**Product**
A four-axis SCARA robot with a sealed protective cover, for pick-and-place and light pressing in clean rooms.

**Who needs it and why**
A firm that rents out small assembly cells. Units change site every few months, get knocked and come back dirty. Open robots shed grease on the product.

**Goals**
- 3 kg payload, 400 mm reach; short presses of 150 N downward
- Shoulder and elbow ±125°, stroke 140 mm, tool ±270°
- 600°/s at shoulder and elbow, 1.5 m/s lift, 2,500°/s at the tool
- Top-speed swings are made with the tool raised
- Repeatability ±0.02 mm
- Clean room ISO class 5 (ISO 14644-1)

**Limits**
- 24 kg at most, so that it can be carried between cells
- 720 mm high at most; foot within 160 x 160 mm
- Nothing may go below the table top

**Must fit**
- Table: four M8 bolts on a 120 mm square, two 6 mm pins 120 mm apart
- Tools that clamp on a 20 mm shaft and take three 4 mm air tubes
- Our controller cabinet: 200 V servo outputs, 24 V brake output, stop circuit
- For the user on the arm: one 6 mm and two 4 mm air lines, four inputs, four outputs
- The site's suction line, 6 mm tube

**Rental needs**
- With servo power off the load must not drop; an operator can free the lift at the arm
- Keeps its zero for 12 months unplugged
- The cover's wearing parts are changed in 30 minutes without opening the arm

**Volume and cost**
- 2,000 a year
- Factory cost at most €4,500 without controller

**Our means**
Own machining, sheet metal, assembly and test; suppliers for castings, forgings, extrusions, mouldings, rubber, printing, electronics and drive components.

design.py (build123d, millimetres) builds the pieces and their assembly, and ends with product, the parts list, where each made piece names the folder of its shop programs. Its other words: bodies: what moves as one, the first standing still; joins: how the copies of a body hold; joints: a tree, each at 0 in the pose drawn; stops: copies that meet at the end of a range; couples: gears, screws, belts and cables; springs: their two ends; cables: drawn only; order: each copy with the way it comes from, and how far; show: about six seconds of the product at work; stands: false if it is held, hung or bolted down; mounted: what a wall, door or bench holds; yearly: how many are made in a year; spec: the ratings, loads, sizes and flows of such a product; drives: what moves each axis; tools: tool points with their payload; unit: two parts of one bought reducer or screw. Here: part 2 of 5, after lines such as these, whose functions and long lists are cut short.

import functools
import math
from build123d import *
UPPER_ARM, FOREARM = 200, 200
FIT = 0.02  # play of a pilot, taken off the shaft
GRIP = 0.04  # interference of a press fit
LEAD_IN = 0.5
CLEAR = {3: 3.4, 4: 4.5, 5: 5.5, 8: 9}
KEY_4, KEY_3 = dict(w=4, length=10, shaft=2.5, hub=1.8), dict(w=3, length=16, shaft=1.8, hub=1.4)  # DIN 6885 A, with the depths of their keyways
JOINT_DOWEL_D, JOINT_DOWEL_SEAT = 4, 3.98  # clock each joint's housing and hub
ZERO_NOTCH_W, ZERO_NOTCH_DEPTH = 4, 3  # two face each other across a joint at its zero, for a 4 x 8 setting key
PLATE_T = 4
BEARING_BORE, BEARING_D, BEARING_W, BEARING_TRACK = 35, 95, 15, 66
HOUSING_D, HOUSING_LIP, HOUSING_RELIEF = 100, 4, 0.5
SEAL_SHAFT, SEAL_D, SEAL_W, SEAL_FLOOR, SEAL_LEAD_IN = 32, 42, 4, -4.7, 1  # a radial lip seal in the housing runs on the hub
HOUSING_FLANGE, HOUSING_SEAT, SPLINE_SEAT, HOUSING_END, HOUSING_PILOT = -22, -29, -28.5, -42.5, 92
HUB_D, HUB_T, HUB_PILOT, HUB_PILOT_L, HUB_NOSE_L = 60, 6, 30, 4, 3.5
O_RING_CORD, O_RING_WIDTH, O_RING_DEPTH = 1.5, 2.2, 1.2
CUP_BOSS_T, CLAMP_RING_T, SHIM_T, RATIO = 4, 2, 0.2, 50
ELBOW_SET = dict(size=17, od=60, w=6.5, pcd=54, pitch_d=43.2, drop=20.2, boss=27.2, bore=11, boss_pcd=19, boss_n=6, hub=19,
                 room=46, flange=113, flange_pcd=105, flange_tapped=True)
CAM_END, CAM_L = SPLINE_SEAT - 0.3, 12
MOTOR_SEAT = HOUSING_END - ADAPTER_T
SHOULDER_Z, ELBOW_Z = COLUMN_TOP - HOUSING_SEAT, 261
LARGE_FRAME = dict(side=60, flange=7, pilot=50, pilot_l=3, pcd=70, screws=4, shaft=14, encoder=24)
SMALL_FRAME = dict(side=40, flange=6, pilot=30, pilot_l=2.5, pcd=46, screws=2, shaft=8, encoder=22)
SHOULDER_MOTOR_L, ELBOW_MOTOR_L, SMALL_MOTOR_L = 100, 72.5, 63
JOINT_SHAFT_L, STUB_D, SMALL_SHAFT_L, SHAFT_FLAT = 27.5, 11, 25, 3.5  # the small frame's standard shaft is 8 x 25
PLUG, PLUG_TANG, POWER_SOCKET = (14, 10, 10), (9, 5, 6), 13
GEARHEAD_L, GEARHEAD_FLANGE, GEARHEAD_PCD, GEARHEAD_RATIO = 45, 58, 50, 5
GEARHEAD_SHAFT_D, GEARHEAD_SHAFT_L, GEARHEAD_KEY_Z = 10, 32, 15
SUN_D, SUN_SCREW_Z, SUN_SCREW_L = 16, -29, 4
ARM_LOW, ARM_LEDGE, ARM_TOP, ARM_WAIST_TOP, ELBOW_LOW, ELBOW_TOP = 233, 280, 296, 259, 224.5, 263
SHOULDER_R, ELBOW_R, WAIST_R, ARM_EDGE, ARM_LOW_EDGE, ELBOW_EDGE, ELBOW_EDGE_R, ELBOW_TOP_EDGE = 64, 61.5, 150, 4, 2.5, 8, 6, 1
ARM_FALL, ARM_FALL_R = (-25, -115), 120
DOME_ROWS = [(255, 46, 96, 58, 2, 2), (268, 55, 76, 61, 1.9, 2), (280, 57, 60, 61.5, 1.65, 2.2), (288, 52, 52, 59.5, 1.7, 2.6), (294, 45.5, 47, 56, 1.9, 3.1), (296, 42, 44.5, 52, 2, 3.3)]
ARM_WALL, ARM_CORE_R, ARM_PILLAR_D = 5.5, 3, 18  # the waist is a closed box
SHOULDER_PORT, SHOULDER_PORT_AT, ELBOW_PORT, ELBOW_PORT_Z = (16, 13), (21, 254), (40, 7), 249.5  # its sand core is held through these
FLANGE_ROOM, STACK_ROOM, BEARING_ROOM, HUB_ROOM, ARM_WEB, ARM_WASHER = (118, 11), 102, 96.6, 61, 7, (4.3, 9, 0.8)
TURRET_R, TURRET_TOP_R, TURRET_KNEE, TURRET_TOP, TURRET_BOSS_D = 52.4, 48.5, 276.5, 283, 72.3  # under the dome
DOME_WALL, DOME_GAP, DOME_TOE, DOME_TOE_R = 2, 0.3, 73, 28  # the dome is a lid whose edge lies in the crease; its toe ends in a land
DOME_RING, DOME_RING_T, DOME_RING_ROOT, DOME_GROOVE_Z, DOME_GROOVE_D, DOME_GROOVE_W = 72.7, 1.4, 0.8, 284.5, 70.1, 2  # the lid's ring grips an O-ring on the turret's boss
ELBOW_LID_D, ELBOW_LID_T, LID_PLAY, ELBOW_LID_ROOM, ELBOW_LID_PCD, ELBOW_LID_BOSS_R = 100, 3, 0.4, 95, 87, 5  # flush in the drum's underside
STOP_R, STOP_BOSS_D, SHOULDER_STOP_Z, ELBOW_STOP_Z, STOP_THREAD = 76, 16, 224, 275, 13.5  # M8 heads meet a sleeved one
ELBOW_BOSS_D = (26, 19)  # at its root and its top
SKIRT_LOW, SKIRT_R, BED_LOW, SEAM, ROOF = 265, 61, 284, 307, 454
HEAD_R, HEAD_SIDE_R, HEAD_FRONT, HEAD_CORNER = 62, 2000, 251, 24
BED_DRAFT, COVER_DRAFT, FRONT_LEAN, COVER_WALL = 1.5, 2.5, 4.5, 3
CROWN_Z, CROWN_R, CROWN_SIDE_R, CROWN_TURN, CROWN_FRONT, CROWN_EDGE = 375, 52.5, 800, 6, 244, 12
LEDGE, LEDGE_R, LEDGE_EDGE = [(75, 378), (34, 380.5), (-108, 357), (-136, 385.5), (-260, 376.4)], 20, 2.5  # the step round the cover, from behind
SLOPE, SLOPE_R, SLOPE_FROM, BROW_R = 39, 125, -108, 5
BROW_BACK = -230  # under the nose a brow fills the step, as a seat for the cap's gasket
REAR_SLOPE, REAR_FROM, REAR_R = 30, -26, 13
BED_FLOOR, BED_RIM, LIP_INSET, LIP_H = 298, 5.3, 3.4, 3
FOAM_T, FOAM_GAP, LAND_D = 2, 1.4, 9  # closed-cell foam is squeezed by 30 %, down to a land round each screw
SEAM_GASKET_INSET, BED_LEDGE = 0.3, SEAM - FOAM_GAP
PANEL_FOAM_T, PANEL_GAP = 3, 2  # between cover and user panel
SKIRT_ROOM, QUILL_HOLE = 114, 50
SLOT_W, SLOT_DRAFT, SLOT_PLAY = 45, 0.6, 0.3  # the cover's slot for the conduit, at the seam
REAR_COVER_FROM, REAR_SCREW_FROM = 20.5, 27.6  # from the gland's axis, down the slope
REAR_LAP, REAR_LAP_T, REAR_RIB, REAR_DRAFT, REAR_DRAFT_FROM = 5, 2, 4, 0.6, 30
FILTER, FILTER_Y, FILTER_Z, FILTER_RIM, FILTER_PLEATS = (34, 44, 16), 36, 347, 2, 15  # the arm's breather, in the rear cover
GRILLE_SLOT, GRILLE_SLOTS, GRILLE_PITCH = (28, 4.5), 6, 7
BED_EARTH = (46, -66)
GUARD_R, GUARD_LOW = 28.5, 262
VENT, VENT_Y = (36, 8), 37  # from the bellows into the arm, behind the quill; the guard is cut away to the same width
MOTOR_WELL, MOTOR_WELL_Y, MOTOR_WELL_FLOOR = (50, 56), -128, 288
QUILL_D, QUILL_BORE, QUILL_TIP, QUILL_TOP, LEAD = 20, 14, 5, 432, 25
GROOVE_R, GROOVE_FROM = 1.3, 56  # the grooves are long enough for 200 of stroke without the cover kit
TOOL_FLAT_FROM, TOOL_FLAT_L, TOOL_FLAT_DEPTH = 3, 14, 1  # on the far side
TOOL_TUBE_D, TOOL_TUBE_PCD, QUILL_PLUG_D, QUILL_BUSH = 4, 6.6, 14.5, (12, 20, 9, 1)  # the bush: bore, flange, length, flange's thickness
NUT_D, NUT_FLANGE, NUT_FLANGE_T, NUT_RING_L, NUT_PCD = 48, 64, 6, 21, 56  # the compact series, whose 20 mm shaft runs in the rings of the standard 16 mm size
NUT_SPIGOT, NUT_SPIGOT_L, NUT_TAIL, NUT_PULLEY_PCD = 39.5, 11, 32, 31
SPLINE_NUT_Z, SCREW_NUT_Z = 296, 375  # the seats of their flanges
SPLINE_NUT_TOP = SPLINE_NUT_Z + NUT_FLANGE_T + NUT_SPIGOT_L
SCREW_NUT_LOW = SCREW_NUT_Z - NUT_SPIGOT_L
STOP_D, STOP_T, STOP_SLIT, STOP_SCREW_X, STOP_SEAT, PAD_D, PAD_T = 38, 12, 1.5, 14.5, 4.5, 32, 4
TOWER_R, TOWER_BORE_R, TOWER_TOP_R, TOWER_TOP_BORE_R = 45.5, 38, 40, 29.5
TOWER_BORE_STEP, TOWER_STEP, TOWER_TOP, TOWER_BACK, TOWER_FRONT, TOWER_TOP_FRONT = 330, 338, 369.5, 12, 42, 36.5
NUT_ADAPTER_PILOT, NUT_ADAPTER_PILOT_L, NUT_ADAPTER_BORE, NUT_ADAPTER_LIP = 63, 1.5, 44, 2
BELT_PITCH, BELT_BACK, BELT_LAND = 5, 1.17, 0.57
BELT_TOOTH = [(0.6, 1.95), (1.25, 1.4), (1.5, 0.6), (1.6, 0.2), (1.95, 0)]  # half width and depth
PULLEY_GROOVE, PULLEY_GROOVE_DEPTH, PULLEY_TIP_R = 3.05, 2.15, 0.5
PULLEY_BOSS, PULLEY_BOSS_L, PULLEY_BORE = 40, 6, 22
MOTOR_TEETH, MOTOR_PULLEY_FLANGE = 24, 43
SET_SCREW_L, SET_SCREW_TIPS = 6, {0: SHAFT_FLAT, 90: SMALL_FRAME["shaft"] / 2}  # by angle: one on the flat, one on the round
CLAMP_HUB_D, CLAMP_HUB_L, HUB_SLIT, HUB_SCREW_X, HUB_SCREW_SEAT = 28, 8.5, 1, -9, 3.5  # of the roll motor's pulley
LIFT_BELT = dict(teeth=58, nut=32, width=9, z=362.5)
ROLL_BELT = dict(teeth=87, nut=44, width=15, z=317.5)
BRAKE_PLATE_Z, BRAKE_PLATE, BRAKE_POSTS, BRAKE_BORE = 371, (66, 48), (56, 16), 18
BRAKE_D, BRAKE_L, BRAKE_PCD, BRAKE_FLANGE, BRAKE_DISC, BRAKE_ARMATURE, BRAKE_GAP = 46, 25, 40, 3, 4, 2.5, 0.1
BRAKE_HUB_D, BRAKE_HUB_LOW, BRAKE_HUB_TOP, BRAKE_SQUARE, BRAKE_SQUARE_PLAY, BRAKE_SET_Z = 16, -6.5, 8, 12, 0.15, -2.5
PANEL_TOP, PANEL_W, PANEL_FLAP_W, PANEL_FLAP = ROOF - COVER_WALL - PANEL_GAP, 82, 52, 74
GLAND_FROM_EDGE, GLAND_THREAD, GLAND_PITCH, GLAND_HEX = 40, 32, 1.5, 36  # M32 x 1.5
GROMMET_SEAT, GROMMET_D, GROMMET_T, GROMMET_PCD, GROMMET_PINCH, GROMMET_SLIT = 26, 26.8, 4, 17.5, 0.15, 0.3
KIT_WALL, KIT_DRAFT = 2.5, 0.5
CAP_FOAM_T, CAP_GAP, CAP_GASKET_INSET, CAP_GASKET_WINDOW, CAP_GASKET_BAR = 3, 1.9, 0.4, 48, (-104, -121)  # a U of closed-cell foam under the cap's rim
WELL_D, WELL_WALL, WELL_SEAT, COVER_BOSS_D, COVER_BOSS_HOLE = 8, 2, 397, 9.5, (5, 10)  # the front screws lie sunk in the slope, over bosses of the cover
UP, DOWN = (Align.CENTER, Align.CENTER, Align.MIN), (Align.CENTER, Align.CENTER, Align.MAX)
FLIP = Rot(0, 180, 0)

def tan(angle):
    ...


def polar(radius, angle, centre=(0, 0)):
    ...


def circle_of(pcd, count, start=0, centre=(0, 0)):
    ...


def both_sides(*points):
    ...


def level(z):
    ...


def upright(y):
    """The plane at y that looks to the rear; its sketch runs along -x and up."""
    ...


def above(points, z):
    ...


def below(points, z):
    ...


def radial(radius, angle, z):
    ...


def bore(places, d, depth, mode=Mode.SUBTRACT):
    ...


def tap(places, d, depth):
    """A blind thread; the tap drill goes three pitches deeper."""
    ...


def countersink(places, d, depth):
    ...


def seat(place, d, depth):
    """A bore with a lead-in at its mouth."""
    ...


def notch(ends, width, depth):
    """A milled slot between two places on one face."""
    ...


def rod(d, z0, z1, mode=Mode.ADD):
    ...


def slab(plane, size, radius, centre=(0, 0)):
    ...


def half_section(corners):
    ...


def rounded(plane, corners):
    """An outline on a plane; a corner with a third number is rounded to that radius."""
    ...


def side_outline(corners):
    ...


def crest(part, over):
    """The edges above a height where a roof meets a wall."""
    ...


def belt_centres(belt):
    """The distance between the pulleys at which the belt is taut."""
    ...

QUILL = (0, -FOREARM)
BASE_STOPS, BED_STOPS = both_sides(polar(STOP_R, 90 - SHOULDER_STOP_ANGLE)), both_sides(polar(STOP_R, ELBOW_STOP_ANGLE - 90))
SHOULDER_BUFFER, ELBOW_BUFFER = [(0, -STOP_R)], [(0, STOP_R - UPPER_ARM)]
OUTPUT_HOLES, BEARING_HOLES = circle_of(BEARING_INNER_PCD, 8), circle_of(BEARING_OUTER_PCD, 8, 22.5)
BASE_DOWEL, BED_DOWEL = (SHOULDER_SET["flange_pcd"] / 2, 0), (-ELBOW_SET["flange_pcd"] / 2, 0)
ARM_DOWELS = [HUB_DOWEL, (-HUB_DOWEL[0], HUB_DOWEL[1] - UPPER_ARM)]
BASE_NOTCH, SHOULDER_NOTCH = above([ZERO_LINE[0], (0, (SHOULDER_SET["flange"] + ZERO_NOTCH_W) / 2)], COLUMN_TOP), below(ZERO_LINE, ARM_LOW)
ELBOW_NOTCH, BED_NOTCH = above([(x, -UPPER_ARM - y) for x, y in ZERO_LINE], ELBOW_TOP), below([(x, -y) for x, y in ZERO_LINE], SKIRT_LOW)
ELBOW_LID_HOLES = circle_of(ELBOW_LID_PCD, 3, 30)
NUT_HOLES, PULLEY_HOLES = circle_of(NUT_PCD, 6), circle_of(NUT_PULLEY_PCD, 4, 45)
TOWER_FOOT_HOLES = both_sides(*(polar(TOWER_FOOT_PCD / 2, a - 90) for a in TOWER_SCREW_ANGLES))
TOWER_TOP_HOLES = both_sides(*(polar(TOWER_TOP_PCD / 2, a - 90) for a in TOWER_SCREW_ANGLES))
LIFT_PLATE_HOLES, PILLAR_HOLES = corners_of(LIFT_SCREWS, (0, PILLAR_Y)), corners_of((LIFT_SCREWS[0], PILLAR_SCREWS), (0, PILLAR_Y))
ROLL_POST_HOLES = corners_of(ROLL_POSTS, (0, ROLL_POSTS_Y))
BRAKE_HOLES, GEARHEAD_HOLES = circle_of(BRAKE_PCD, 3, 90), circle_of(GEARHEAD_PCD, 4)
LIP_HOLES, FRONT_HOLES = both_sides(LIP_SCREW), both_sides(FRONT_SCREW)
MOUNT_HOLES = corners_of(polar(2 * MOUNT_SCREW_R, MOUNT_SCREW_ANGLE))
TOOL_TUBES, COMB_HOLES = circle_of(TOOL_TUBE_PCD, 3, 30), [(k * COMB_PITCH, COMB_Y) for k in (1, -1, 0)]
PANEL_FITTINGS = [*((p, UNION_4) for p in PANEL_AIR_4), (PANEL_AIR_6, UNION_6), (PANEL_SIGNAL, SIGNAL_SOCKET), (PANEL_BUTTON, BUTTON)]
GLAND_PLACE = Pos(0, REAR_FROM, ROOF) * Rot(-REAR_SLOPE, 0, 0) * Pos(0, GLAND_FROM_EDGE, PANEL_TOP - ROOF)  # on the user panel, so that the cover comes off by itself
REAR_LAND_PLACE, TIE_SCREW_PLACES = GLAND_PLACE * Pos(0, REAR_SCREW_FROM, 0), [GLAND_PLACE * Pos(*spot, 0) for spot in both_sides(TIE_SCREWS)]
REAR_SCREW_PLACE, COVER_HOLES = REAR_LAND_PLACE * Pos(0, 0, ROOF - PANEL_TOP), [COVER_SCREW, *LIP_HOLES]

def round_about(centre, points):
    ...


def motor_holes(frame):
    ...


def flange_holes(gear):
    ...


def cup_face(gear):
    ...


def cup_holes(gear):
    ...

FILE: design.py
def make_circular_spline(gear):
    inner, low = gear["pitch_d"] / 2 + 0.05, SPLINE_SEAT - gear["w"]
    with BuildPart() as ring:  # its fine teeth are a smooth face
        revolve(half_section([(inner, low), (gear["od"] / 2, low, 0.6), (gear["od"] / 2, SPLINE_SEAT, 0.6), (inner, SPLINE_SEAT)]), axis=Axis.Z)
        bore(above(circle_of(gear["pcd"], 12), SPLINE_SEAT), 3.5, gear["w"])
    return ring.part


def make_flexspline(gear):
    r, boss, hole, mouth, face = gear["pitch_d"] / 2 - 0.05, gear["boss"] / 2, gear["bore"] / 2, SPLINE_SEAT - gear["w"], cup_face(gear)
    with BuildPart() as cup:
        revolve(half_section([(hole, face), (boss, face), (boss, face - 0.3), (r - 0.3, face - 0.3, 2), (r - 0.3, SPLINE_SEAT + 0.6), (r, SPLINE_SEAT), (r, mouth),
                              (r - 0.9, mouth), (r - 0.9, face - 0.9, 1.6), (boss, face - 0.9), (boss, face - CUP_BOSS_T), (hole, face - CUP_BOSS_T)]), axis=Axis.Z)
        bore(above(cup_holes(gear), face), 3.5, CUP_BOSS_T)
    return cup.part


def hub_keyway(key, d, z0, z1):
    with Locations((0, 0, z0)):
        Box(d / 2 + key["hub"], key["w"], z1 - z0, align=(Align.MIN, Align.CENTER, Align.MIN), mode=Mode.SUBTRACT)


def make_wave_generator(gear):
    r, low, balls = gear["pitch_d"] / 2 - 1.05, SPLINE_SEAT - gear["w"] + 0.3, 0.41 * gear["pitch_d"]
    with BuildPart() as cam:
        revolve(half_section([(STUB_D / 2, CAM_END), (r, CAM_END, 0.3), (r, low), (balls + 1.4, low), (balls + 1.4, low + 2), (balls - 1.4, low + 2), (balls - 1.4, low),
                              (gear["hub"] / 2, low), (gear["hub"] / 2, CAM_END - CAM_L), (STUB_D / 2, CAM_END - CAM_L)]), axis=Axis.Z)
        hub_keyway(KEY_4, STUB_D, CAM_END - CAM_L, CAM_END)
    return cam.part


def make_o_ring(inside):
    with BuildPart() as ring:
        Torus((inside + O_RING_CORD) / 2, O_RING_CORD / 2)
    return ring.part


def make_output_seal():
    r, rim = SEAL_SHAFT / 2, (SEAL_D + GRIP) / 2
    with BuildPart() as seal:  # z = 0 is its open side, toward the grease; the lip is drawn as it lies on the hub
        revolve(half_section([(rim - 1.2, 0), (rim, 0, 0.4), (rim, SEAL_W, 0.4), (r + 1, SEAL_W), (r, 1.2), (r + 0.8, 0.4), (r + 1.4, 0.8), (r + 1.8, SEAL_W - 1.1), (rim - 1.2, SEAL_W - 1.1)]), axis=Axis.Z)
    return seal.part


# ---------------------------------------------------------------- servo motors, gearhead and brake

def socket_heights(frame, length):
    return -POWER_SOCKET, frame["encoder"] / 2 + 3 - length


def socket_recess(frame, z):
    with Locations((0, frame["side"] / 2, z)):
        Box(*PLUG_TANG, align=(Align.CENTER, Align.MAX, Align.CENTER), mode=Mode.SUBTRACT)


def frame_outline(frame, z, notched):
    with BuildSketch(level(z)) as outline:
        Rectangle(frame["side"], frame["side"])
        chamfer(outline.vertices(), frame["side"] / 20)
        if notched:  # room for the flange screws and their key
            with PolarLocations(frame["pcd"] / 2 + 6, 4, 45):
                SlotOverall(20.4, 8.4, mode=Mode.SUBTRACT)
    return outline.sketch


def make_motor(frame, length):
    end = frame["encoder"] - length
    with BuildPart() as case:
        extrude(frame_outline(frame, 0, False), amount=-frame["flange"])
        extrude(frame_outline(frame, -frame["flange"], True), amount=end + frame["flange"])
        rod(frame["pilot"] - FIT, 0, frame["pilot_l"])
        rod(frame["shaft"] + 0.1, frame["pilot_l"], end, Mode.SUBTRACT)
        rod(frame["side"] / 2 + 0.6, -9.9, end + 7.9, Mode.SUBTRACT)
        bore(above(motor_holes(frame), 0), CLEAR[4], frame["flange"])
        socket_recess(frame, socket_heights(frame, length)[0])
    return case.part


def make_encoder(frame):
    with BuildPart() as encoder:
        extrude(frame_outline(frame, 0, True), amount=-frame["encoder"])
        rod(frame["side"] / 2, 0, 4 - frame["encoder"], Mode.SUBTRACT)
        socket_recess(frame, 3 - frame["encoder"] / 2)
    return encoder.part


def rotor_core(frame, length, tip):
    end = frame["encoder"] - length
    rod(frame["shaft"], tip, end - 6)
    rod(frame["side"] / 2, -10, end + 8)


def key_place(key, d, z):
    return Pos(d / 2 - key["shaft"], 0, z)


def make_key(key):
    with BuildPart() as feather:
        with BuildSketch(Plane.YZ):
            SlotOverall(key["length"], key["w"], rotation=90)
        extrude(amount=key["w"])
    return feather.part


def make_joint_rotor(length):
    step, keyway = CAM_END - CAM_L - MOTOR_SEAT, make_key(KEY_4)
    with BuildPart() as rotor:
        rotor_core(LARGE_FRAME, length, step)
        rod(STUB_D, step, JOINT_SHAFT_L)
        add(key_place(KEY_4, STUB_D, step + CAM_L / 2) * keyway, mode=Mode.SUBTRACT)
        bore([Pos(0, 0, JOINT_SHAFT_L)], 4, 12)
    return rotor.part


def make_small_rotor():
    with BuildPart() as rotor:
        rotor_core(SMALL_FRAME, SMALL_MOTOR_L, SMALL_SHAFT_L)
        with Locations((SHAFT_FLAT, 0, PLATE_T)):
            Box(2, 8, SMALL_SHAFT_L, align=(Align.MIN, Align.CENTER, Align.MIN), mode=Mode.SUBTRACT)
    return rotor.part


def make_plug():
    with BuildPart() as plug:  # angled; the cable leaves at one end
        Box(*PLUG, align=(Align.CENTER, Align.MIN, Align.CENTER))
        chamfer(plug.edges().filter_by(Axis.X).group_by(Axis.Y)[-1], 2)
        Box(PLUG_TANG[0] + GRIP, PLUG_TANG[1], PLUG_TANG[2] + GRIP, align=(Align.CENTER, Align.MAX, Align.CENTER))
    return plug.part


def make_gearhead():
    frame = SMALL_FRAME
    with BuildPart() as case:  # z = 0 is the output flange's face, as on a motor
        rod(GEARHEAD_FLANGE, 0, -frame["flange"])
        rod(frame["pilot"] - FIT, 0, frame["pilot_l"])
        rod(frame["side"], -frame["flange"], 14 - GEARHEAD_L)
        extrude(frame_outline(frame, -GEARHEAD_L, False), amount=14)
        rod(GEARHEAD_SHAFT_D + 0.1, frame["pilot_l"], -8, Mode.SUBTRACT)
        rod(30.1, -7.9, -18.1, Mode.SUBTRACT)
        rod(SUN_D + 0.1, -18, -GEARHEAD_L, Mode.SUBTRACT)
        bore([Pos(-frame["side"] / 2, 0, SUN_SCREW_Z) * Rot(0, -90, 0)], 5, frame["side"] / 2)  # for the sun's set screw
        rod(frame["pilot"], -GEARHEAD_L, 3 - GEARHEAD_L, Mode.SUBTRACT)
        bore(above(GEARHEAD_HOLES, 0), CLEAR[4], frame["flange"])
        bore(below(motor_holes(frame), -GEARHEAD_L), 4, 10)
    return case.part


def make_gearhead_shaft():
    keyway = make_key(KEY_3)
    with BuildPart() as carrier:
        rod(GEARHEAD_SHAFT_D, GEARHEAD_SHAFT_L, -8)
        chamfer(carrier.edges().sort_by(Axis.Z)[-1], LEAD_IN)
        rod(30, -8, -18)
        add(key_place(KEY_3, GEARHEAD_SHAFT_D, GEARHEAD_KEY_Z) * keyway, mode=Mode.SUBTRACT)
    return carrier.part


def flatted_bore(z0, z1):
    with BuildSketch(level(z0)) as hole:
        Circle((SMALL_FRAME["shaft"] + FIT) / 2)
        with Locations((SHAFT_FLAT + FIT / 2, 0)):
            Rectangle(2, 8, align=(Align.MIN, Align.CENTER), mode=Mode.SUBTRACT)
    extrude(hole.sketch, amount=z1 - z0, mode=Mode.SUBTRACT)


def make_gearhead_sun():
    with BuildPart() as sun:
        rod(SUN_D, -18.2, 6 - GEARHEAD_L)
        flatted_bore(-GEARHEAD_L, SMALL_SHAFT_L + LEAD_IN - GEARHEAD_L)
        bore([Pos(SUN_D / 2, 0, SUN_SCREW_Z) * Rot(0, 90, 0)], 4, SUN_D / 2)
    return sun.part


def make_brake():
    armature = BRAKE_FLANGE + BRAKE_DISC
    with BuildPart() as brake:  # coil body, armature and a ground friction flange; three sleeves set the air gap
        rod(BRAKE_D, armature + BRAKE_ARMATURE + BRAKE_GAP, BRAKE_L)
        chamfer(brake.edges().sort_by(Axis.Z)[-1], LEAD_IN)
        rod(BRAKE_D - 1, armature, armature + BRAKE_ARMATURE)
        rod(BRAKE_D, 0, BRAKE_FLANGE)
        with Locations(*BRAKE_HOLES):
            Cylinder(2.5, BRAKE_L / 2, align=UP)
        rod(BRAKE_BORE, 0, BRAKE_L, Mode.SUBTRACT)
        bore(above(BRAKE_HOLES, BRAKE_L), 3.2, BRAKE_L)
    return brake.part


def brake_square(z, play):
    return slab(level(z), (BRAKE_SQUARE + play,) * 2, 2)


def make_brake_disc():
    with BuildPart() as disc:  # floats on the square hub, so it lies flat between flange and armature
        rod(BRAKE_PCD - 7, BRAKE_FLANGE, BRAKE_FLANGE + BRAKE_DISC)
        extrude(brake_square(BRAKE_FLANGE, BRAKE_SQUARE_PLAY), amount=BRAKE_DISC, mode=Mode.SUBTRACT)
    return disc.part


def make_brake_hub():
    with BuildPart() as hub:
        rod(BRAKE_HUB_D, BRAKE_HUB_LOW, BRAKE_FLANGE - 0.5)
        extrude(brake_square(0, 0), amount=BRAKE_HUB_TOP)
        chamfer(hub.faces().sort_by(Axis.Z)[-1].edges(), LEAD_IN)
        flatted_bore(BRAKE_HUB_LOW, BRAKE_HUB_TOP)
        bore([radial(BRAKE_HUB_D / 2, 0, BRAKE_SET_Z)], 4, BRAKE_HUB_D / 2)
    return hub.part


# ---------------------------------------------------------------- first arm

def arm_plan(z, wall=0):
    """Two hubs, joined by a hollow arc on each side."""
    inset, elbow = (z - ARM_LOW) * tan(1.2) + wall, ELBOW_R - 0.8
    a, b = SHOULDER_R + WAIST_R, elbow + WAIST_R
    y = (a * a - b * b + UPPER_ARM**2) / (2 * UPPER_ARM)
    x, r1, r2 = math.sqrt(a * a - y * y), SHOULDER_R - inset, elbow - inset
    near, far = both_sides((x * r1 / a, -y * r1 / a)), both_sides((x * r2 / b, (UPPER_ARM - y) * r2 / b - UPPER_ARM))
    with BuildSketch(level(z)) as plan:
        with BuildLine():
            ThreePointArc(near[0], (0, r1), near[1])
            ThreePointArc(far[0], (0, -UPPER_ARM - r2), far[1])
            RadiusArc(near[0], far[0], -WAIST_R - inset)
            RadiusArc(near[1], far[1], WAIST_R + inset)
        make_face()
    return plan.sketch


def dome_plan(z, half, front, rear, front_fullness, rear_fullness):
    points = []
    for angle in range(-90, 270, 15):
        c, s = polar(1, angle)
        fullness = rear_fullness if s > 0 else front_fullness
        reach = (abs(c) ** fullness + abs(s) ** fullness) ** (-1 / fullness)
        points.append((half * c * reach, (rear if s > 0 else front) * s * reach))
    with BuildSketch(level(z)) as plan:
        with BuildLine():
            add(Edge.make_spline([Vector(p) for p in points], periodic=True, parameters=list(range(len(points) + 1))))
        make_face()
    return plan.sketch


def over_arm(lift=0):
    """All that lies over the arm's back, which falls from the shoulder to the elbow."""
    rear, front, high, low = 2 * SHOULDER_R, -UPPER_ARM - 2 * ELBOW_R, ARM_LEDGE + lift, ARM_WAIST_TOP + lift
    return side_outline([(rear, high), (ARM_FALL[0], high, ARM_FALL_R), (ARM_FALL[1], low, ARM_FALL_R), (front, low), (front, SEAM + ARM_LOW), (rear, SEAM + ARM_LOW)])


SHOULDER_FACE, ELBOW_FACE = SHOULDER_Z + BEARING_W + HUB_T, ELBOW_Z - BEARING_W - HUB_T
STACK_CLEAR = HUB_T - 1  # from the hub's face to the floor of the pocket round the bearing
STACK_STEP, TURRET_BOSS_TOP, ARM_PARTING = SHOULDER_Z + HOUSING_LIP + 1, SHOULDER_FACE + ARM_WEB, ARM_LOW + ARM_LOW_EDGE


@functools.cache
def arm_outside():
    with BuildPart() as arm:
        loft([arm_plan(ARM_LOW), arm_plan(ARM_TOP)], ruled=True)
        extrude(over_arm(), amount=2 * SHOULDER_R, both=True, mode=Mode.SUBTRACT)
        fillet(crest(arm.part, ARM_LOW + 1), ARM_EDGE)
        fillet(arm.faces().sort_by(Axis.Z)[0].edges(), ARM_LOW_EDGE)
        revolve(rounded(Plane.XZ, [(0, STACK_STEP), (TURRET_R + 0.4, STACK_STEP), (TURRET_R, TURRET_KNEE, 6), (TURRET_TOP_R, TURRET_TOP, 3), (0, TURRET_TOP)]), axis=Axis.Z)
        split(bisect_by=upright(-UPPER_ARM))
        drum = [(0, ELBOW_LOW), (ELBOW_R - ELBOW_EDGE, ELBOW_LOW, ELBOW_EDGE_R), (ELBOW_R, ELBOW_LOW + ELBOW_EDGE + 0.4, ELBOW_EDGE_R), (ELBOW_R - 0.6, ELBOW_TOP, ELBOW_TOP_EDGE), (0, ELBOW_TOP)]
        revolve(rounded(Plane.XZ.offset(UPPER_ARM), drum), axis=Axis((0, -UPPER_ARM, 0), (0, 0, 1)))
        with Locations(*above(ELBOW_BUFFER, ELBOW_STOP_Z)):
            Cone(ELBOW_BOSS_D[0] / 2, ELBOW_BOSS_D[1] / 2, ELBOW_STOP_Z - ARM_WAIST_TOP + 1, align=DOWN)
    return arm.part


def waist_plan(z):
    inset = (z - ARM_LOW) * tan(1.2)
    with BuildSketch(level(z)) as plan:
        add(Pos(0, 0, -z) * arm_plan(z, ARM_WALL))
        Circle(FLANGE_ROOM[0] / 2 + ARM_WALL + inset, mode=Mode.SUBTRACT)
        SlotCenterPoint((0, -STOP_R / 2), (0, 0), ARM_PILLAR_D + 2 * inset, mode=Mode.SUBTRACT)  # round the stop screw
        with Locations((0, -UPPER_ARM)):
            Circle(STACK_ROOM / 2 + ARM_WALL + inset, mode=Mode.SUBTRACT)
        fillet([v for v in plan.vertices() if v.Y > -STOP_R + 1 or abs(v.X) > ARM_PILLAR_D], ARM_CORE_R + 1 - inset)
    return plan.sketch


@functools.cache
def waist_room():
    """The hollow in the waist, with its ports into both joints."""
    with BuildPart() as room:
        extrude(waist_plan(ARM_LOW + ARM_WALL), amount=ARM_LEDGE - ARM_LOW, taper=1.2)
        extrude(over_arm(-ARM_WALL), amount=SHOULDER_R, both=True, mode=Mode.SUBTRACT)
        fillet([*crest(room.part, ARM_LOW + ARM_WALL + 1), *room.faces().sort_by(Axis.Z)[0].edges()], ARM_CORE_R)
        with BuildSketch(upright(-STOP_R)):
            with Locations(*both_sides(SHOULDER_PORT_AT)):
                SlotOverall(*SHOULDER_PORT)
        extrude(amount=STOP_R - HUB_D / 2)
        with BuildSketch(upright(HUB_D / 2 - UPPER_ARM)):
            with Locations((0, ELBOW_PORT_Z)):
                SlotOverall(*ELBOW_PORT)
        extrude(amount=STOP_R - HUB_D / 2)
    return room.part


@functools.cache
def elbow_lid_room():
    """Round the heads of the elbow's screws, with a boss for each screw of the lid."""
    with BuildPart() as room:
        with BuildSketch(level(ELBOW_LOW)) as plan:
            Circle(ELBOW_LID_ROOM / 2)
            with Locations(*ELBOW_LID_HOLES):
                Circle(ELBOW_LID_BOSS_R + 1, mode=Mode.SUBTRACT)
            fillet(plan.vertices().filter_by(lambda v: abs(v.Y) > 1), ARM_CORE_R + 1)
        extrude(amount=ELBOW_FACE - ARM_WEB - ELBOW_LOW - 1, taper=3)
        fillet(room.faces().sort_by(Axis.Z)[-1].edges(), 2)
    return Pos(0, -UPPER_ARM) * room.part


def make_first_arm():
    elbow = (0, -UPPER_ARM)
    under_shoulder, over_elbow, under_elbow = below([(0, 0)], ARM_LOW), above([elbow], ELBOW_TOP), below([elbow], ELBOW_LOW)
    with BuildPart() as arm:
        add(arm_outside())
        boss, floor, groove_top = TURRET_BOSS_D / 2, DOME_GROOVE_D / 2, DOME_GROOVE_Z + DOME_GROOVE_W
        revolve(half_section([(0, TURRET_TOP), (boss, TURRET_TOP), (boss, DOME_GROOVE_Z), (floor, DOME_GROOVE_Z), (floor, groove_top), (boss, groove_top), (boss, TURRET_BOSS_TOP, LEAD_IN),
                              (0, TURRET_BOSS_TOP)]), axis=Axis.Z)
        add([waist_room(), elbow_lid_room()], mode=Mode.SUBTRACT)
        bore(under_shoulder, *FLANGE_ROOM)
        bore(under_shoulder, STACK_ROOM, STACK_STEP - ARM_LOW)
        bore(under_shoulder, BEARING_ROOM, SHOULDER_FACE - STACK_CLEAR - ARM_LOW)
        bore(under_shoulder, HUB_ROOM, SHOULDER_FACE - ARM_LOW)
        seat(Pos(0, 0, SHOULDER_FACE) * FLIP, HUB_PILOT, ARM_WEB)
        bore(below(OUTPUT_HOLES, SHOULDER_FACE), CLEAR[4], ARM_WEB)
        bore(over_elbow, STACK_ROOM, ELBOW_TOP - ELBOW_FACE - STACK_CLEAR)
        bore(over_elbow, HUB_ROOM, ELBOW_TOP - ELBOW_FACE)
        seat(Pos(*elbow, ELBOW_FACE), HUB_PILOT, ARM_WEB)
        bore(above(round_about(elbow, OUTPUT_HOLES), ELBOW_FACE), CLEAR[4], ARM_WEB)
        bore(under_elbow, HUB_ROOM, ELBOW_FACE - ARM_WEB - ELBOW_LOW)
        bore(under_elbow, ELBOW_LID_D + LID_PLAY, ELBOW_LID_T)
        tap(below(round_about(elbow, ELBOW_LID_HOLES), ELBOW_LOW + ELBOW_LID_T), 3, 8.5)
        tap(above(ELBOW_BUFFER, ELBOW_STOP_Z) + below(SHOULDER_BUFFER, ARM_LOW), 8, STOP_THREAD)
        bore(below(ARM_DOWELS[:1], SHOULDER_FACE) + above(ARM_DOWELS[1:], ELBOW_FACE), JOINT_DOWEL_D, ARM_WEB)
        for ends in (SHOULDER_NOTCH, ELBOW_NOTCH):
            notch(ends, ZERO_NOTCH_W, ZERO_NOTCH_DEPTH)
    return arm.part


@functools.cache
def dome(wall):
    """The dome as a solid; with a wall, the room inside it."""
    with BuildPart() as body:
        loft([dome_plan(*(size - wall for size in row[:4]), *row[4:]) for row in DOME_ROWS])
    return body.part


@functools.cache
def dome_outside():
    with BuildPart() as body:
        add(dome(0))
        extrude(over_arm(DOME_GAP), amount=2 * SHOULDER_R, both=True, mode=Mode.INTERSECT)
        plan = [(0, -DOME_TOE - DOME_TOE_R * (2**0.5 - 1), DOME_TOE_R), (UPPER_ARM, UPPER_ARM - DOME_TOE - DOME_TOE_R * (2**0.5 - 1))]
        extrude(rounded(level(ARM_LOW), [*plan, (-UPPER_ARM, plan[1][1])]), amount=ARM_TOP, mode=Mode.INTERSECT)
    return body.part


def make_shoulder_lid():
    inner, outer, top = DOME_RING / 2, DOME_RING / 2 + DOME_RING_T, ARM_TOP - DOME_WALL / 2
    with BuildPart() as lid:  # the O-ring, squeezed 14 %, holds it; its edge follows the arm's back, which keeps it from turning
        add(dome_outside())
        add(dome(DOME_WALL), mode=Mode.SUBTRACT)
        revolve(half_section([(inner, TURRET_TOP, LEAD_IN), (inner - 0.13, top), (outer + 0.13, top), (outer, TURRET_TOP)]), axis=Axis.Z)
        fillet(lid.edges(Select.NEW), DOME_RING_ROOT)
    return lid.part


def make_elbow_lid():
    with BuildPart() as lid:
        rod(ELBOW_LID_D, 0, ELBOW_LID_T)
        countersink(below(ELBOW_LID_HOLES, 0), 3, ELBOW_LID_T)
    return lid.part


# ---------------------------------------------------------------- second arm

def head_plan(z, rear, side, turn, front, corner):
    """A round rear, two long arcs that leave it at a tangent, two corners and a straight front."""
    centre = polar(rear - side, turn)
    x = centre[0] + math.sqrt((side - corner) ** 2 - (corner - front - centre[1]) ** 2)
    last = math.degrees(math.atan2(corner - front - centre[1], x - centre[0]))
    a, b, c = both_sides(polar(rear, turn)), both_sides(polar(side, last, centre)), both_sides((x, -front))
    with BuildSketch(level(z)) as plan:
        with BuildLine():
            ThreePointArc(a[0], (0, rear), a[1])
            for k, way in enumerate((1, -1)):
                RadiusArc(a[k], b[k], way * side)
                RadiusArc(b[k], c[k], way * corner)
            Line(*c)
        make_face()
    return plan.sketch


def seam_plan(z, inset, front_inset=None):
    return head_plan(z, HEAD_R - inset, HEAD_SIDE_R - inset, 0, HEAD_FRONT - (inset if front_inset is None else front_inset), HEAD_CORNER - inset)


@functools.cache
def bed_outside():
    with BuildPart() as bed:
        loft([seam_plan(z, (SEAM - z) * tan(BED_DRAFT)) for z in (BED_LOW, BED_LEDGE)], ruled=True)
        with Locations((0, 0, BED_LOW)):
            Cone(SKIRT_R - 0.4, SKIRT_R, BED_LOW - SKIRT_LOW, align=DOWN)
        with Locations((*QUILL, BED_LOW)):  # guards the spline nut
            Cone(GUARD_R - 1, GUARD_R, BED_LOW - GUARD_LOW, align=DOWN)
    return bed.part


BED_WEB, VENT_ENDS = ELBOW_Z - HOUSING_SEAT, above(both_sides(((VENT[0] - VENT[1]) / 2, VENT_Y - FOREARM)), SPLINE_NUT_Z)


def guard_gap():
    return slab(level(GUARD_LOW), (VENT[0], 2 * VENT_Y), 9, QUILL)

def make_bed():
    with BuildPart() as bed:
        add(bed_outside())
        extrude(seam_plan(BED_LEDGE, LIP_INSET), amount=SEAM + LIP_H - BED_LEDGE)
        extrude(seam_plan(BED_FLOOR, BED_RIM), amount=SEAM + LIP_H - BED_FLOOR, mode=Mode.SUBTRACT)
        bore(below([(0, 0)], SKIRT_LOW), SKIRT_ROOM, BED_WEB - SKIRT_LOW)
        seat(Pos(0, 0, BED_WEB) * FLIP, HOUSING_PILOT, BED_FLOOR - BED_WEB)
        bore(above(flange_holes(ELBOW_SET), BED_FLOOR), CLEAR[4], BED_FLOOR - BED_WEB)
        extrude(slab(level(MOTOR_WELL_FLOOR), MOTOR_WELL, 7, (0, MOTOR_WELL_Y)), amount=BED_FLOOR - MOTOR_WELL_FLOOR, mode=Mode.SUBTRACT)
        bore(above([QUILL], BED_FLOOR), 2 * TOWER_R + FIT, BED_FLOOR - SPLINE_NUT_Z)
        seat(Pos(*QUILL, SPLINE_NUT_Z), NUT_D, SPLINE_NUT_Z - GUARD_LOW)
        extrude(guard_gap(), amount=BED_LOW - GUARD_LOW, mode=Mode.SUBTRACT)
        notch(VENT_ENDS, VENT[1], SPLINE_NUT_Z - BED_LOW)
        tap(above(round_about(QUILL, NUT_HOLES), SPLINE_NUT_Z), 4, 7.5)
        tap(above([*PILLAR_HOLES, *ROLL_POST_HOLES, BED_EARTH], BED_FLOOR), 4, 9)
        bore(above([BED_DOWEL], BED_FLOOR), JOINT_DOWEL_D, BED_FLOOR - BED_WEB)
        notch(BED_NOTCH, ZERO_NOTCH_W, ZERO_NOTCH_DEPTH)
        bore(below(round_about(QUILL, TOWER_FOOT_HOLES), BED_LOW), CLEAR[4], SPLINE_NUT_Z - BED_LOW)
        bore(below(round_about(QUILL, TOWER_FOOT_HOLES), BED_LOW), 8, 4.5)
        bore(below(round_about(QUILL, MOUNT_HOLES), BED_LOW), 5, SPLINE_NUT_Z - BED_LOW)
        bore(below(BED_STOPS, BED_LOW), 8, BED_FLOOR - BED_LOW)
    return bed.part


def make_seam_gasket():
    with BuildPart() as gasket:  # lies round the bed's lip, under the edges of both covers; 70 N squeeze it
        extrude(seam_plan(BED_LEDGE, SEAM_GASKET_INSET), amount=FOAM_T)
        extrude(seam_plan(BED_LEDGE, LIP_INSET), amount=FOAM_T, mode=Mode.SUBTRACT)
    return gasket.part


# The cover's side line is a chain of flats: the angle of each one's normal from +y, and a point on it.
SLOPE_EDGE = (SLOPE_FROM - SLOPE_R * tan(SLOPE / 2), ROOF)
REAR_FLAT, ROOF_FLAT, SLOPE_FLAT = (90 - REAR_SLOPE, (REAR_FROM, ROOF)), (90, SLOPE_EDGE), (90 + SLOPE, SLOPE_EDGE)
FRONT_FLAT, BED_FLAT = (180 - FRONT_LEAN, (-HEAD_FRONT, SEAM)), (180 + BED_DRAFT, (-HEAD_FRONT, SEAM))


def meeting(first, second, out=0, second_out=None):
    """Where two flats meet, each moved outward."""
    (a, b), (c, d) = polar(1, first[0]), polar(1, second[0])
    e, f = a * first[1][0] + b * first[1][1] + out, c * second[1][0] + d * second[1][1] + (out if second_out is None else second_out)
    return (e * d - f * b) / (a * d - b * c), (a * f - c * e) / (a * d - b * c)


def under_kit(out, foot=BED_FLAT):
    """All that lies under the line on which the cap sits."""
    floor = (270, (0, SKIRT_LOW))
    return side_outline([(0, ROOF + out), (*meeting(ROOF_FLAT, SLOPE_FLAT, out), SLOPE_R + out), (*meeting(SLOPE_FLAT, FRONT_FLAT, out), BROW_R + out),
                         (*meeting(FRONT_FLAT, foot, out), BROW_R + out), meeting(foot, floor, out, 0), (0, SKIRT_LOW)])


def cover_walls(wall):
    loft([seam_plan(z, (z - SEAM) * tan(COVER_DRAFT) + wall, (z - SEAM) * tan(FRONT_LEAN) + wall) for z in (SEAM - bool(wall), CROWN_Z + 20)], ruled=True)


@functools.cache
def cover_body(wall):
    """The cover as a solid; with a wall, the room inside it."""
    floor = (270, (0, SEAM))
    roof = side_outline([meeting(REAR_FLAT, floor, -wall, 0), (*meeting(REAR_FLAT, ROOF_FLAT, -wall), REAR_R - wall),
                         (*meeting(ROOF_FLAT, SLOPE_FLAT, -wall), SLOPE_R - wall), meeting(SLOPE_FLAT, floor, -wall, 0)])
    ledge = side_outline([(y, z - wall, *([LEDGE_R] if 0 < k < len(LEDGE) - 1 else [])) for k, (y, z) in enumerate(LEDGE)] + [(LEDGE[-1][0], ROOF), (LEDGE[0][0], ROOF)])
    insets = {z: (z - CROWN_Z) * tan(COVER_DRAFT) + wall for z in (CROWN_Z - 25, ROOF + 5)}
    with BuildPart() as crown:
        loft([head_plan(z, CROWN_R - d, CROWN_SIDE_R - d, CROWN_TURN, CROWN_FRONT - d, HEAD_CORNER - d) for z, d in insets.items()], ruled=True)
        extrude(roof, amount=HEAD_R, both=True, mode=Mode.INTERSECT)
        fillet(crest(crown.part, CROWN_Z - 20), CROWN_EDGE - wall)
    with BuildPart() as cover:
        cover_walls(wall)
        extrude(ledge, amount=HEAD_R + 5, both=True, mode=Mode.SUBTRACT)
        if wall < LEDGE_EDGE:
            fillet(crest(cover.part, SEAM + 1), LEDGE_EDGE - wall)
        add(crown.part)
    return cover.part


def cover_brow(wall):
    """The front wall runs on up to the slope, as wide as the cap's gasket; with a wall, the room inside it."""
    with BuildPart() as brow:
        cover_walls(wall)
        split(bisect_by=Plane((0, *SLOPE_EDGE), z_dir=(0, *polar(1, SLOPE_FLAT[0]))).offset(-wall), keep=Keep.BOTTOM)
        saddle_flanks(CAP_GASKET_INSET + wall)
        split(bisect_by=upright(BROW_BACK), keep=Keep.BOTTOM)
        fillet(brow.faces().sort_by(Axis.Z)[-1].edges().sort_by(Axis.Y)[:3], BROW_R - wall)
    return brow.part


def fitting_room(kind):
    return 1.155 * kind["flats"] + 1


@functools.cache
def cover_room():
    """The room inside the cover, less the lands that stand on the user panel."""
    with BuildPart() as room:
        add(cover_brow(COVER_WALL))
        add(cover_body(COVER_WALL))
        with Locations(*above(COVER_HOLES, PANEL_TOP)):
            Cone(LAND_D / 2 - 0.2, LAND_D / 2, PANEL_GAP, align=UP, mode=Mode.SUBTRACT)
    return room.part


@functools.cache
def cover_openings():
    """They taper toward the core, which shuts them off."""
    spots = [(QUILL, QUILL_HOLE, 380), *((p, CLEAR[4], 445) for p in COVER_HOLES), *((p, fitting_room(kind), 445) for p, kind in PANEL_FITTINGS)]
    with BuildPart() as openings:
        for spot, d, z in spots:
            with Locations((*spot, z)):
                Cone(d / 2, d / 2 + (ROOF + 2 - z) * tan(1), ROOF + 2 - z, align=UP)
    return openings.part


def cover_slot(play=0):
    """Lets the cover rise past gland and conduit."""
    with BuildPart() as slot:
        with BuildSketch(level(SEAM - 1)):
            with Locations((0, GLAND_PLACE.position.Y + HEAD_R / 2)):
                SlotCenterToCenter(HEAD_R, SLOT_W - 2 * play, rotation=90)
        extrude(amount=ROOF - SEAM, taper=SLOT_DRAFT)
    return slot.part


@functools.cache
def cover_outside():
    top = WELL_SEAT - KIT_WALL
    with BuildPart() as cover:
        add(cover_brow(0))
        add(cover_body(0))
        with Locations(*above(FRONT_HOLES, top)):  # bosses for the cap's front screws
            Cone(COVER_BOSS_D / 2 + 0.3, COVER_BOSS_D / 2, top - CROWN_Z, align=DOWN)
        bore(above(FRONT_HOLES, top), *COVER_BOSS_HOLE)
        add(cover_openings(), mode=Mode.SUBTRACT)
    return cover.part


def make_arm_cover():
    with BuildPart() as cover:
        add(cover_outside())
        add(cover_room(), mode=Mode.SUBTRACT)
        add(cover_slot(), mode=Mode.SUBTRACT)
    return cover.part


def rear_lane(half, low=SEAM - 1):
    """The room between two flanks that lean like the cover's slot, and close in toward the rear."""
    with BuildPart() as lane:
        extrude(side_outline([(0, low + HEAD_R * tan(REAR_DRAFT)), (HEAD_R + 1, low), (HEAD_R + 1, ROOF), (0, ROOF)]), amount=HEAD_R, both=True)
        for side in (1, -1):
            split(bisect_by=Plane((side * half, REAR_DRAFT_FROM, SEAM), z_dir=(side, tan(REAR_DRAFT), tan(SLOT_DRAFT))), keep=Keep.BOTTOM)
    return lane.part


def behind_panel(outer, inner, near, far):
    """A strip on each side, between two depths under the cover's skin, from the bed's lip to the end of the user panel."""
    with BuildPart() as strips:
        add(cover_body(outer))
        add(rear_lane(far, SEAM + LIP_H + 0.5), mode=Mode.INTERSECT)
        add(cover_body(inner), mode=Mode.SUBTRACT)
        add(rear_lane(near), mode=Mode.SUBTRACT)
        split(bisect_by=Plane(GLAND_PLACE * Pos(0, PANEL_FLAP - GLAND_FROM_EDGE + SLOT_PLAY, 0) * Rot(-90, 0, 0)))
    return strips.part


def filter_pocket(rim, y0, y1, taper, mode=Mode.ADD):
    with BuildSketch(upright(y0)) as mouth:
        with Locations((0, FILTER_Z)):
            Rectangle(FILTER[0] + 2 * rim, FILTER[1] + 2 * rim)
    extrude(mouth.sketch, amount=y1 - y0, taper=taper, mode=mode)


REAR_HALF, LAP_DEPTH = SLOT_W / 2 - SLOT_PLAY, COVER_WALL + FOAM_GAP


def grille():
    with BuildPart() as slots:
        with BuildSketch(upright(FILTER_Y + FILTER[2])):
            with Locations((0, FILTER_Z)):
                with GridLocations(0, GRILLE_PITCH, 1, GRILLE_SLOTS):
                    SlotOverall(*GRILLE_SLOT)
        extrude(amount=HEAD_R - FILTER_Y - FILTER[2] + 1, taper=2 * REAR_DRAFT)
    return slots.part


@functools.cache
def rear_cover_shell():
    laps = behind_panel(LAP_DEPTH, LAP_DEPTH + REAR_LAP_T, REAR_HALF - REAR_RIB, SLOT_W / 2 + REAR_LAP)  # the edges of the slot press on their tapes
    ribs = behind_panel(0, LAP_DEPTH + REAR_LAP_T, REAR_HALF - REAR_RIB, REAR_HALF)
    with BuildPart() as pocket:
        filter_pocket(FILTER_RIM, FILTER_Y, HEAD_R, -REAR_DRAFT)
        filter_pocket(0, FILTER_Y, FILTER_Y + FILTER[2], REAR_DRAFT, Mode.SUBTRACT)
        filter_pocket(-FILTER_RIM / 2, FILTER_Y, HEAD_R, REAR_DRAFT, Mode.SUBTRACT)
        add(cover_body(COVER_WALL / 2), mode=Mode.INTERSECT)
    with BuildPart() as cover:
        add(cover_body(0))
        add(rear_lane(REAR_HALF), mode=Mode.INTERSECT)
        add(cover_body(COVER_WALL), mode=Mode.SUBTRACT)
        split(bisect_by=Plane(GLAND_PLACE * Pos(0, REAR_COVER_FROM, 0) * Rot(-90, 0, 0)))
        add([ribs, laps, pocket.part])
        with BuildSketch(Plane(REAR_LAND_PLACE)):  # the screw's land runs back into the skin
            Circle(LAND_D / 2)
        extrude(amount=2.5 * PANEL_GAP, dir=(0, 1, tan(2 * REAR_DRAFT)))
        add(grille(), mode=Mode.SUBTRACT)
    return cover.part


def make_rear_cover():
    """Shuts the cover's slot behind the gland, holds the breather, and stays on the arm."""
    with BuildPart() as cover:
        add(rear_cover_shell())
        bore([REAR_SCREW_PLACE], CLEAR[4], ROOF - PANEL_TOP)
    return cover.part


def make_lap_tape(side):
    return behind_panel(LAP_DEPTH - FOAM_T, LAP_DEPTH, SLOT_W / 2, SLOT_W / 2 + REAR_LAP).solids().sort_by(Axis.X)[-(side > 0)]


def make_filter():
    (w, h, depth), pitch = FILTER, (FILTER[1] - 2 * FILTER_RIM) / FILTER_PLEATS
    folds = [((k % 2) * (depth - 3), (k - FILTER_PLEATS) * pitch / 2) for k in range(2 * FILTER_PLEATS + 1)]
    with BuildPart() as element:  # pleated, in a soft frame
        Box(w + 0.4, depth, h + 0.4, align=(Align.CENTER, Align.MIN, Align.CENTER))
        Box(w - 2 * FILTER_RIM, depth, h - 2 * FILTER_RIM, align=(Align.CENTER, Align.MIN, Align.CENTER), mode=Mode.SUBTRACT)
        extrude(side_outline([*folds, *((y + 3, z) for y, z in folds[::-1])]), amount=w / 2 - FILTER_RIM, both=True)
    return element.part


def tower_outline(z, radius, front):
    with BuildSketch(level(z)) as outline:
        Circle(radius)
        with Locations((0, (TOWER_BACK - front) / 2)):
            Rectangle(2 * radius, TOWER_BACK + front, mode=Mode.INTERSECT)
    return outline.sketch


def make_nut_housing():
    with BuildPart() as tower:  # a C, open toward the motors
        extrude(tower_outline(SPLINE_NUT_Z, TOWER_R, TOWER_FRONT), amount=TOWER_STEP - SPLINE_NUT_Z)
        chamfer(tower.faces().sort_by(Axis.Z)[0].edges(), LEAD_IN)
        extrude(tower_outline(TOWER_STEP, TOWER_TOP_R, TOWER_TOP_FRONT), amount=TOWER_TOP - TOWER_STEP)
        rod(2 * TOWER_BORE_R, SPLINE_NUT_Z, TOWER_BORE_STEP, Mode.SUBTRACT)
        rod(2 * TOWER_TOP_BORE_R, TOWER_BORE_STEP, TOWER_TOP, Mode.SUBTRACT)
        seat(Pos(0, 0, TOWER_TOP), NUT_ADAPTER_PILOT, NUT_ADAPTER_PILOT_L + 0.5)
        tap(below(TOWER_FOOT_HOLES, SPLINE_NUT_Z), 4, 10)
        tap(above(TOWER_TOP_HOLES, TOWER_TOP), 4, 10)
    return tower.part


NUT_ADAPTER_TOP = SCREW_NUT_Z + NUT_ADAPTER_LIP


def nut_adapter_outline():
    low, pilot, hole = TOWER_TOP - NUT_ADAPTER_PILOT_L, (NUT_ADAPTER_PILOT - FIT) / 2, NUT_ADAPTER_BORE / 2
    return [(NUT_FLANGE / 2, NUT_ADAPTER_TOP, 0.3), (TOWER_TOP_R, NUT_ADAPTER_TOP, 0.3), (TOWER_TOP_R, TOWER_TOP), (pilot, TOWER_TOP), (pilot, low, 0.3),
            (hole, low), (hole, SCREW_NUT_Z), (NUT_FLANGE / 2, SCREW_NUT_Z)]


def make_nut_adapter():
    with BuildPart() as adapter:
        revolve(half_section(nut_adapter_outline()), axis=Axis.Z)
        with Locations((0, -TOWER_TOP_FRONT, SCREW_NUT_Z)):
            Box(2 * TOWER_TOP_R, 10, 20, align=(Align.CENTER, Align.MAX, Align.CENTER), mode=Mode.SUBTRACT)
        bore(above(TOWER_TOP_HOLES, NUT_ADAPTER_TOP), CLEAR[4], NUT_ADAPTER_TOP - TOWER_TOP)
        bore(above(NUT_HOLES, SCREW_NUT_Z), 4, SCREW_NUT_Z - TOWER_TOP + NUT_ADAPTER_PILOT_L)
    return adapter.part


# ---------------------------------------------------------------- quill, nuts and belts

def spline_grooves(z0, z1, radius, mode):
    with Locations(*above(circle_of(QUILL_D + 0.2, 4, 45), z0)):
        Cylinder(radius, z1 - z0, align=UP, mode=mode)


def make_quill():
    with BuildPart() as quill:  # the screw's groove isn't drawn
        revolve(half_section([(QUILL_BORE / 2, QUILL_TIP, LEAD_IN), (QUILL_D / 2, QUILL_TIP, 1), (QUILL_D / 2, QUILL_TOP, 1), (QUILL_BORE / 2, QUILL_TOP, LEAD_IN)]), axis=Axis.Z)
        spline_grooves(GROOVE_FROM, QUILL_TOP, GROOVE_R, Mode.SUBTRACT)
        with Locations((0, QUILL_D / 2 - TOOL_FLAT_DEPTH, QUILL_TIP + TOOL_FLAT_FROM)):  # clocks the tool and marks the roll's zero; its lower shoulder keeps a loose tool on
            Box(QUILL_D, QUILL_D, TOOL_FLAT_L, align=(Align.CENTER, Align.MIN, Align.MIN), mode=Mode.SUBTRACT)
    return quill.part


def make_quill_plug():
    with BuildPart() as plug:  # shuts the quill's bore round the tool tubes
        rod(QUILL_PLUG_D, 0, GROMMET_T)
        bore(above(TOOL_TUBES, GROMMET_T), TOOL_TUBE_D - GROMMET_PINCH, GROMMET_T)
    return plug.part


def make_quill_bush():
    hole, flange, length, t = QUILL_BUSH
    with BuildPart() as bush:  # the tool tubes slide and twist in it
        rod(QUILL_BORE + GRIP, t - length, 0)
        rod(flange, 0, t)
        rod(hole, t - length, t, Mode.SUBTRACT)
        fillet(bush.faces().sort_by(Axis.Z)[-1].inner_wires()[0].edges(), t)
    return bush.part


def make_nut_ring():
    inner, mid = NUT_SPIGOT / 2 + 0.05, NUT_RING_L / 2
    with BuildPart() as ring:  # the support bearing's outer ring; z = 0 is the face toward the pulley
        revolve(half_section([(inner, 0), ((NUT_FLANGE - FIT) / 2, 0, 0.3), ((NUT_FLANGE - FIT) / 2, NUT_FLANGE_T), ((NUT_D - FIT) / 2, NUT_FLANGE_T), ((NUT_D - FIT) / 2, NUT_RING_L, LEAD_IN),
                              (inner, NUT_RING_L), (inner, mid + 6), (inner + 2, mid + 4), (inner + 2, mid - 4), (inner, mid - 6)]), axis=Axis.Z)
        bore(below(NUT_HOLES, 0), CLEAR[4], NUT_FLANGE_T)
    return ring.part


def make_nut(length, splined):
    r, mid, end = (NUT_SPIGOT - FIT) / 2, NUT_RING_L / 2, length - NUT_SPIGOT_L
    with BuildPart() as nut:  # the two rows of balls are one ridge
        revolve(half_section([(QUILL_D / 2 + 0.03, -NUT_SPIGOT_L), (r, -NUT_SPIGOT_L, LEAD_IN), (r, mid - 5.95), (r + 2, mid - 3.95), (r + 2, mid + 3.95), (r, mid + 5.95), (r, NUT_RING_L),
                              (NUT_TAIL / 2, NUT_RING_L), (NUT_TAIL / 2, end, LEAD_IN), (QUILL_D / 2 + 0.03, end)]), axis=Axis.Z)
        if splined:
            spline_grooves(-NUT_SPIGOT_L, end, GROOVE_R - 0.03, Mode.ADD)
        bore(below(PULLEY_HOLES, -NUT_SPIGOT_L), 4, 10)
    return nut.part


def pulley_radius(teeth):
    return teeth * BELT_PITCH / (2 * math.pi) - BELT_LAND


def groove_centres(teeth):
    return circle_of(2 * (pulley_radius(teeth) - PULLEY_GROOVE_DEPTH) + PULLEY_GROOVE, teeth)


def toothed_rim(teeth):
    radius = pulley_radius(teeth)
    with BuildSketch() as rim:
        Circle(radius)
        with Locations(*groove_centres(teeth)):
            Circle(PULLEY_GROOVE / 2, mode=Mode.SUBTRACT)
        fillet([v for v in rim.vertices() if abs(math.hypot(v.X, v.Y) - radius) < 0.001], PULLEY_TIP_R)
    return rim.sketch


def nut_pulley_sizes(belt):
    """The width of the teeth and the depth of the recess for the nut; z = 0 is the face toward the nut."""
    face = belt["width"] + 1
    return face, (belt["z"] + face / 2 - SCREW_NUT_LOW if belt is LIFT_BELT else SPLINE_NUT_TOP - belt["z"] + face / 2)


def nut_pulley_outline(belt, radius):
    face, recess = nut_pulley_sizes(belt)
    return [(PULLEY_BORE / 2, face + PULLEY_BOSS_L, LEAD_IN), (PULLEY_BOSS / 2, face + PULLEY_BOSS_L, LEAD_IN), (PULLEY_BOSS / 2, face), (radius, face), (radius, 0),
            (NUT_SPIGOT / 2, 0, 0.3), (NUT_SPIGOT / 2, recess), (PULLEY_BORE / 2, recess)]


def make_nut_pulley(belt):
    face, recess = nut_pulley_sizes(belt)
    with BuildPart() as pulley:
        revolve(half_section(nut_pulley_outline(belt, pulley_radius(belt["nut"]) + 1)), axis=Axis.Z)
        extrude(toothed_rim(belt["nut"]), amount=face + PULLEY_BOSS_L, mode=Mode.INTERSECT)
        bore(below(PULLEY_HOLES, recess), CLEAR[4], face + PULLEY_BOSS_L)
    return pulley.part


def make_lift_pulley():
    return make_nut_pulley(LIFT_BELT)


def make_roll_pulley():
    return make_nut_pulley(ROLL_BELT)


def pulley_half(belt):
    """From the middle of the belt to the outside of a flange."""
    return (belt["width"] + 1) / 2 + 1


def flanged_wheel(belt):
    half = pulley_half(belt)
    extrude(toothed_rim(MOTOR_TEETH), amount=half - 1, both=True)
    for side in (1, -1):
        rod(MOTOR_PULLEY_FLANGE, side * (half - 1), side * half)


def make_lift_motor_pulley():
    half = pulley_half(LIFT_BELT)
    with BuildPart() as pulley:  # without a hub, so that the brake's hub finds room on the same shaft; the set screws go in between the teeth
        flanged_wheel(LIFT_BELT)
        flatted_bore(-half, half)
        bore([radial(pulley_radius(MOTOR_TEETH), angle, 0) for angle in SET_SCREW_TIPS], 3, pulley_radius(MOTOR_TEETH))
    return pulley.part


HUB_SCREW_PLACE = Pos(HUB_SCREW_X, HUB_SCREW_SEAT, pulley_half(ROLL_BELT) + (CLAMP_HUB_L + HUB_SLIT) / 2) * Rot(-90, 0, 0)


def make_roll_motor_pulley():
    half = pulley_half(ROLL_BELT)
    with BuildPart() as pulley:  # the slit hub grips the shaft without play, and the key backs it
        flanged_wheel(ROLL_BELT)
        rod(CLAMP_HUB_D, half, half + CLAMP_HUB_L)
        rod(GEARHEAD_SHAFT_D, -half, half + CLAMP_HUB_L, Mode.SUBTRACT)
        hub_keyway(KEY_3, GEARHEAD_SHAFT_D, -half, half + CLAMP_HUB_L)
        with Locations((0, 0, half)):
            for width, height in ((HUB_SLIT, CLAMP_HUB_L), (CLAMP_HUB_D, HUB_SLIT)):
                Box(CLAMP_HUB_D, width, height, align=(Align.MAX, Align.CENTER, Align.MIN), mode=Mode.SUBTRACT)
        bore([HUB_SCREW_PLACE * FLIP], 6, CLAMP_HUB_D / 2)
        bore([HUB_SCREW_PLACE], CLEAR[3], HUB_SCREW_SEAT)
        bore([HUB_SCREW_PLACE], 3, CLAMP_HUB_D)
    return pulley.part


def make_belt(belt):
    """Round the nut's pulley at the origin and the motor's pulley on +y."""
    centres, (r1, r2) = belt_centres(belt), (n * BELT_PITCH / (2 * math.pi) for n in (belt["nut"], MOTOR_TEETH))
    slant, length = math.asin((r1 - r2) / centres), belt["teeth"] * BELT_PITCH
    wrap, run = r1 * (math.pi / 2 + slant), centres * math.cos(slant)

    def point(s, out):  # s along the pitch line from the front of the nut's pulley
        side, s = (1, s % length) if s % length < length / 2 else (-1, length - s % length)
        straight = min(max(s - wrap, 0), run)
        turn = min(s, wrap) / r1 + max(s - wrap - run, 0) / r2
        radius, centre = (r1 + out, 0) if s < wrap + run else (r2 + out, centres)
        along = straight * (s < wrap + run)
        return side * (radius * math.sin(turn) - along * math.sin(slant)), centre - radius * math.cos(turn) + along * math.cos(slant)

    tooth = [(-u, depth) for u, depth in BELT_TOOTH[::-1]] + BELT_TOOTH
    back = [point(s, BELT_BACK) for s in (-wrap, 0, wrap, wrap + run, length / 2, -wrap - run)]
    with BuildPart() as loop:
        with BuildSketch():
            with BuildLine():
                ThreePointArc(*back[:3])
                Line(*back[2:4])
                ThreePointArc(*back[3:])
                Line(back[5], back[0])
            make_face()
            Polygon(*(point(k * BELT_PITCH + u, -BELT_LAND - depth) for k in range(belt["teeth"]) for u, depth in tooth), align=None, mode=Mode.SUBTRACT)
        extrude(amount=belt["width"] / 2, both=True)
    return loop.part


def stop_collar_outline():
    return [(QUILL_D / 2, STOP_T, LEAD_IN), (STOP_D / 2, STOP_T, LEAD_IN), (STOP_D / 2, 0, LEAD_IN), (QUILL_D / 2, 0, LEAD_IN)]


STOP_SCREW_PLACE = Pos(STOP_SCREW_X, STOP_SEAT, STOP_T / 2) * Rot(-90, 0, 0)


def make_stop_collar():
    with BuildPart() as collar:
        revolve(half_section(stop_collar_outline()), axis=Axis.Z)
        Box(STOP_D, STOP_SLIT, STOP_T, align=(Align.MIN, Align.CENTER, Align.MIN), mode=Mode.SUBTRACT)
        bore([STOP_SCREW_PLACE * FLIP], 8, STOP_D / 2)
        bore([STOP_SCREW_PLACE], CLEAR[4], STOP_SEAT)
        bore([STOP_SCREW_PLACE], 4, STOP_D)
    return collar.part


def make_stop_pad():
    return make_washer(QUILL_D - 0.5, PAD_D, PAD_T)
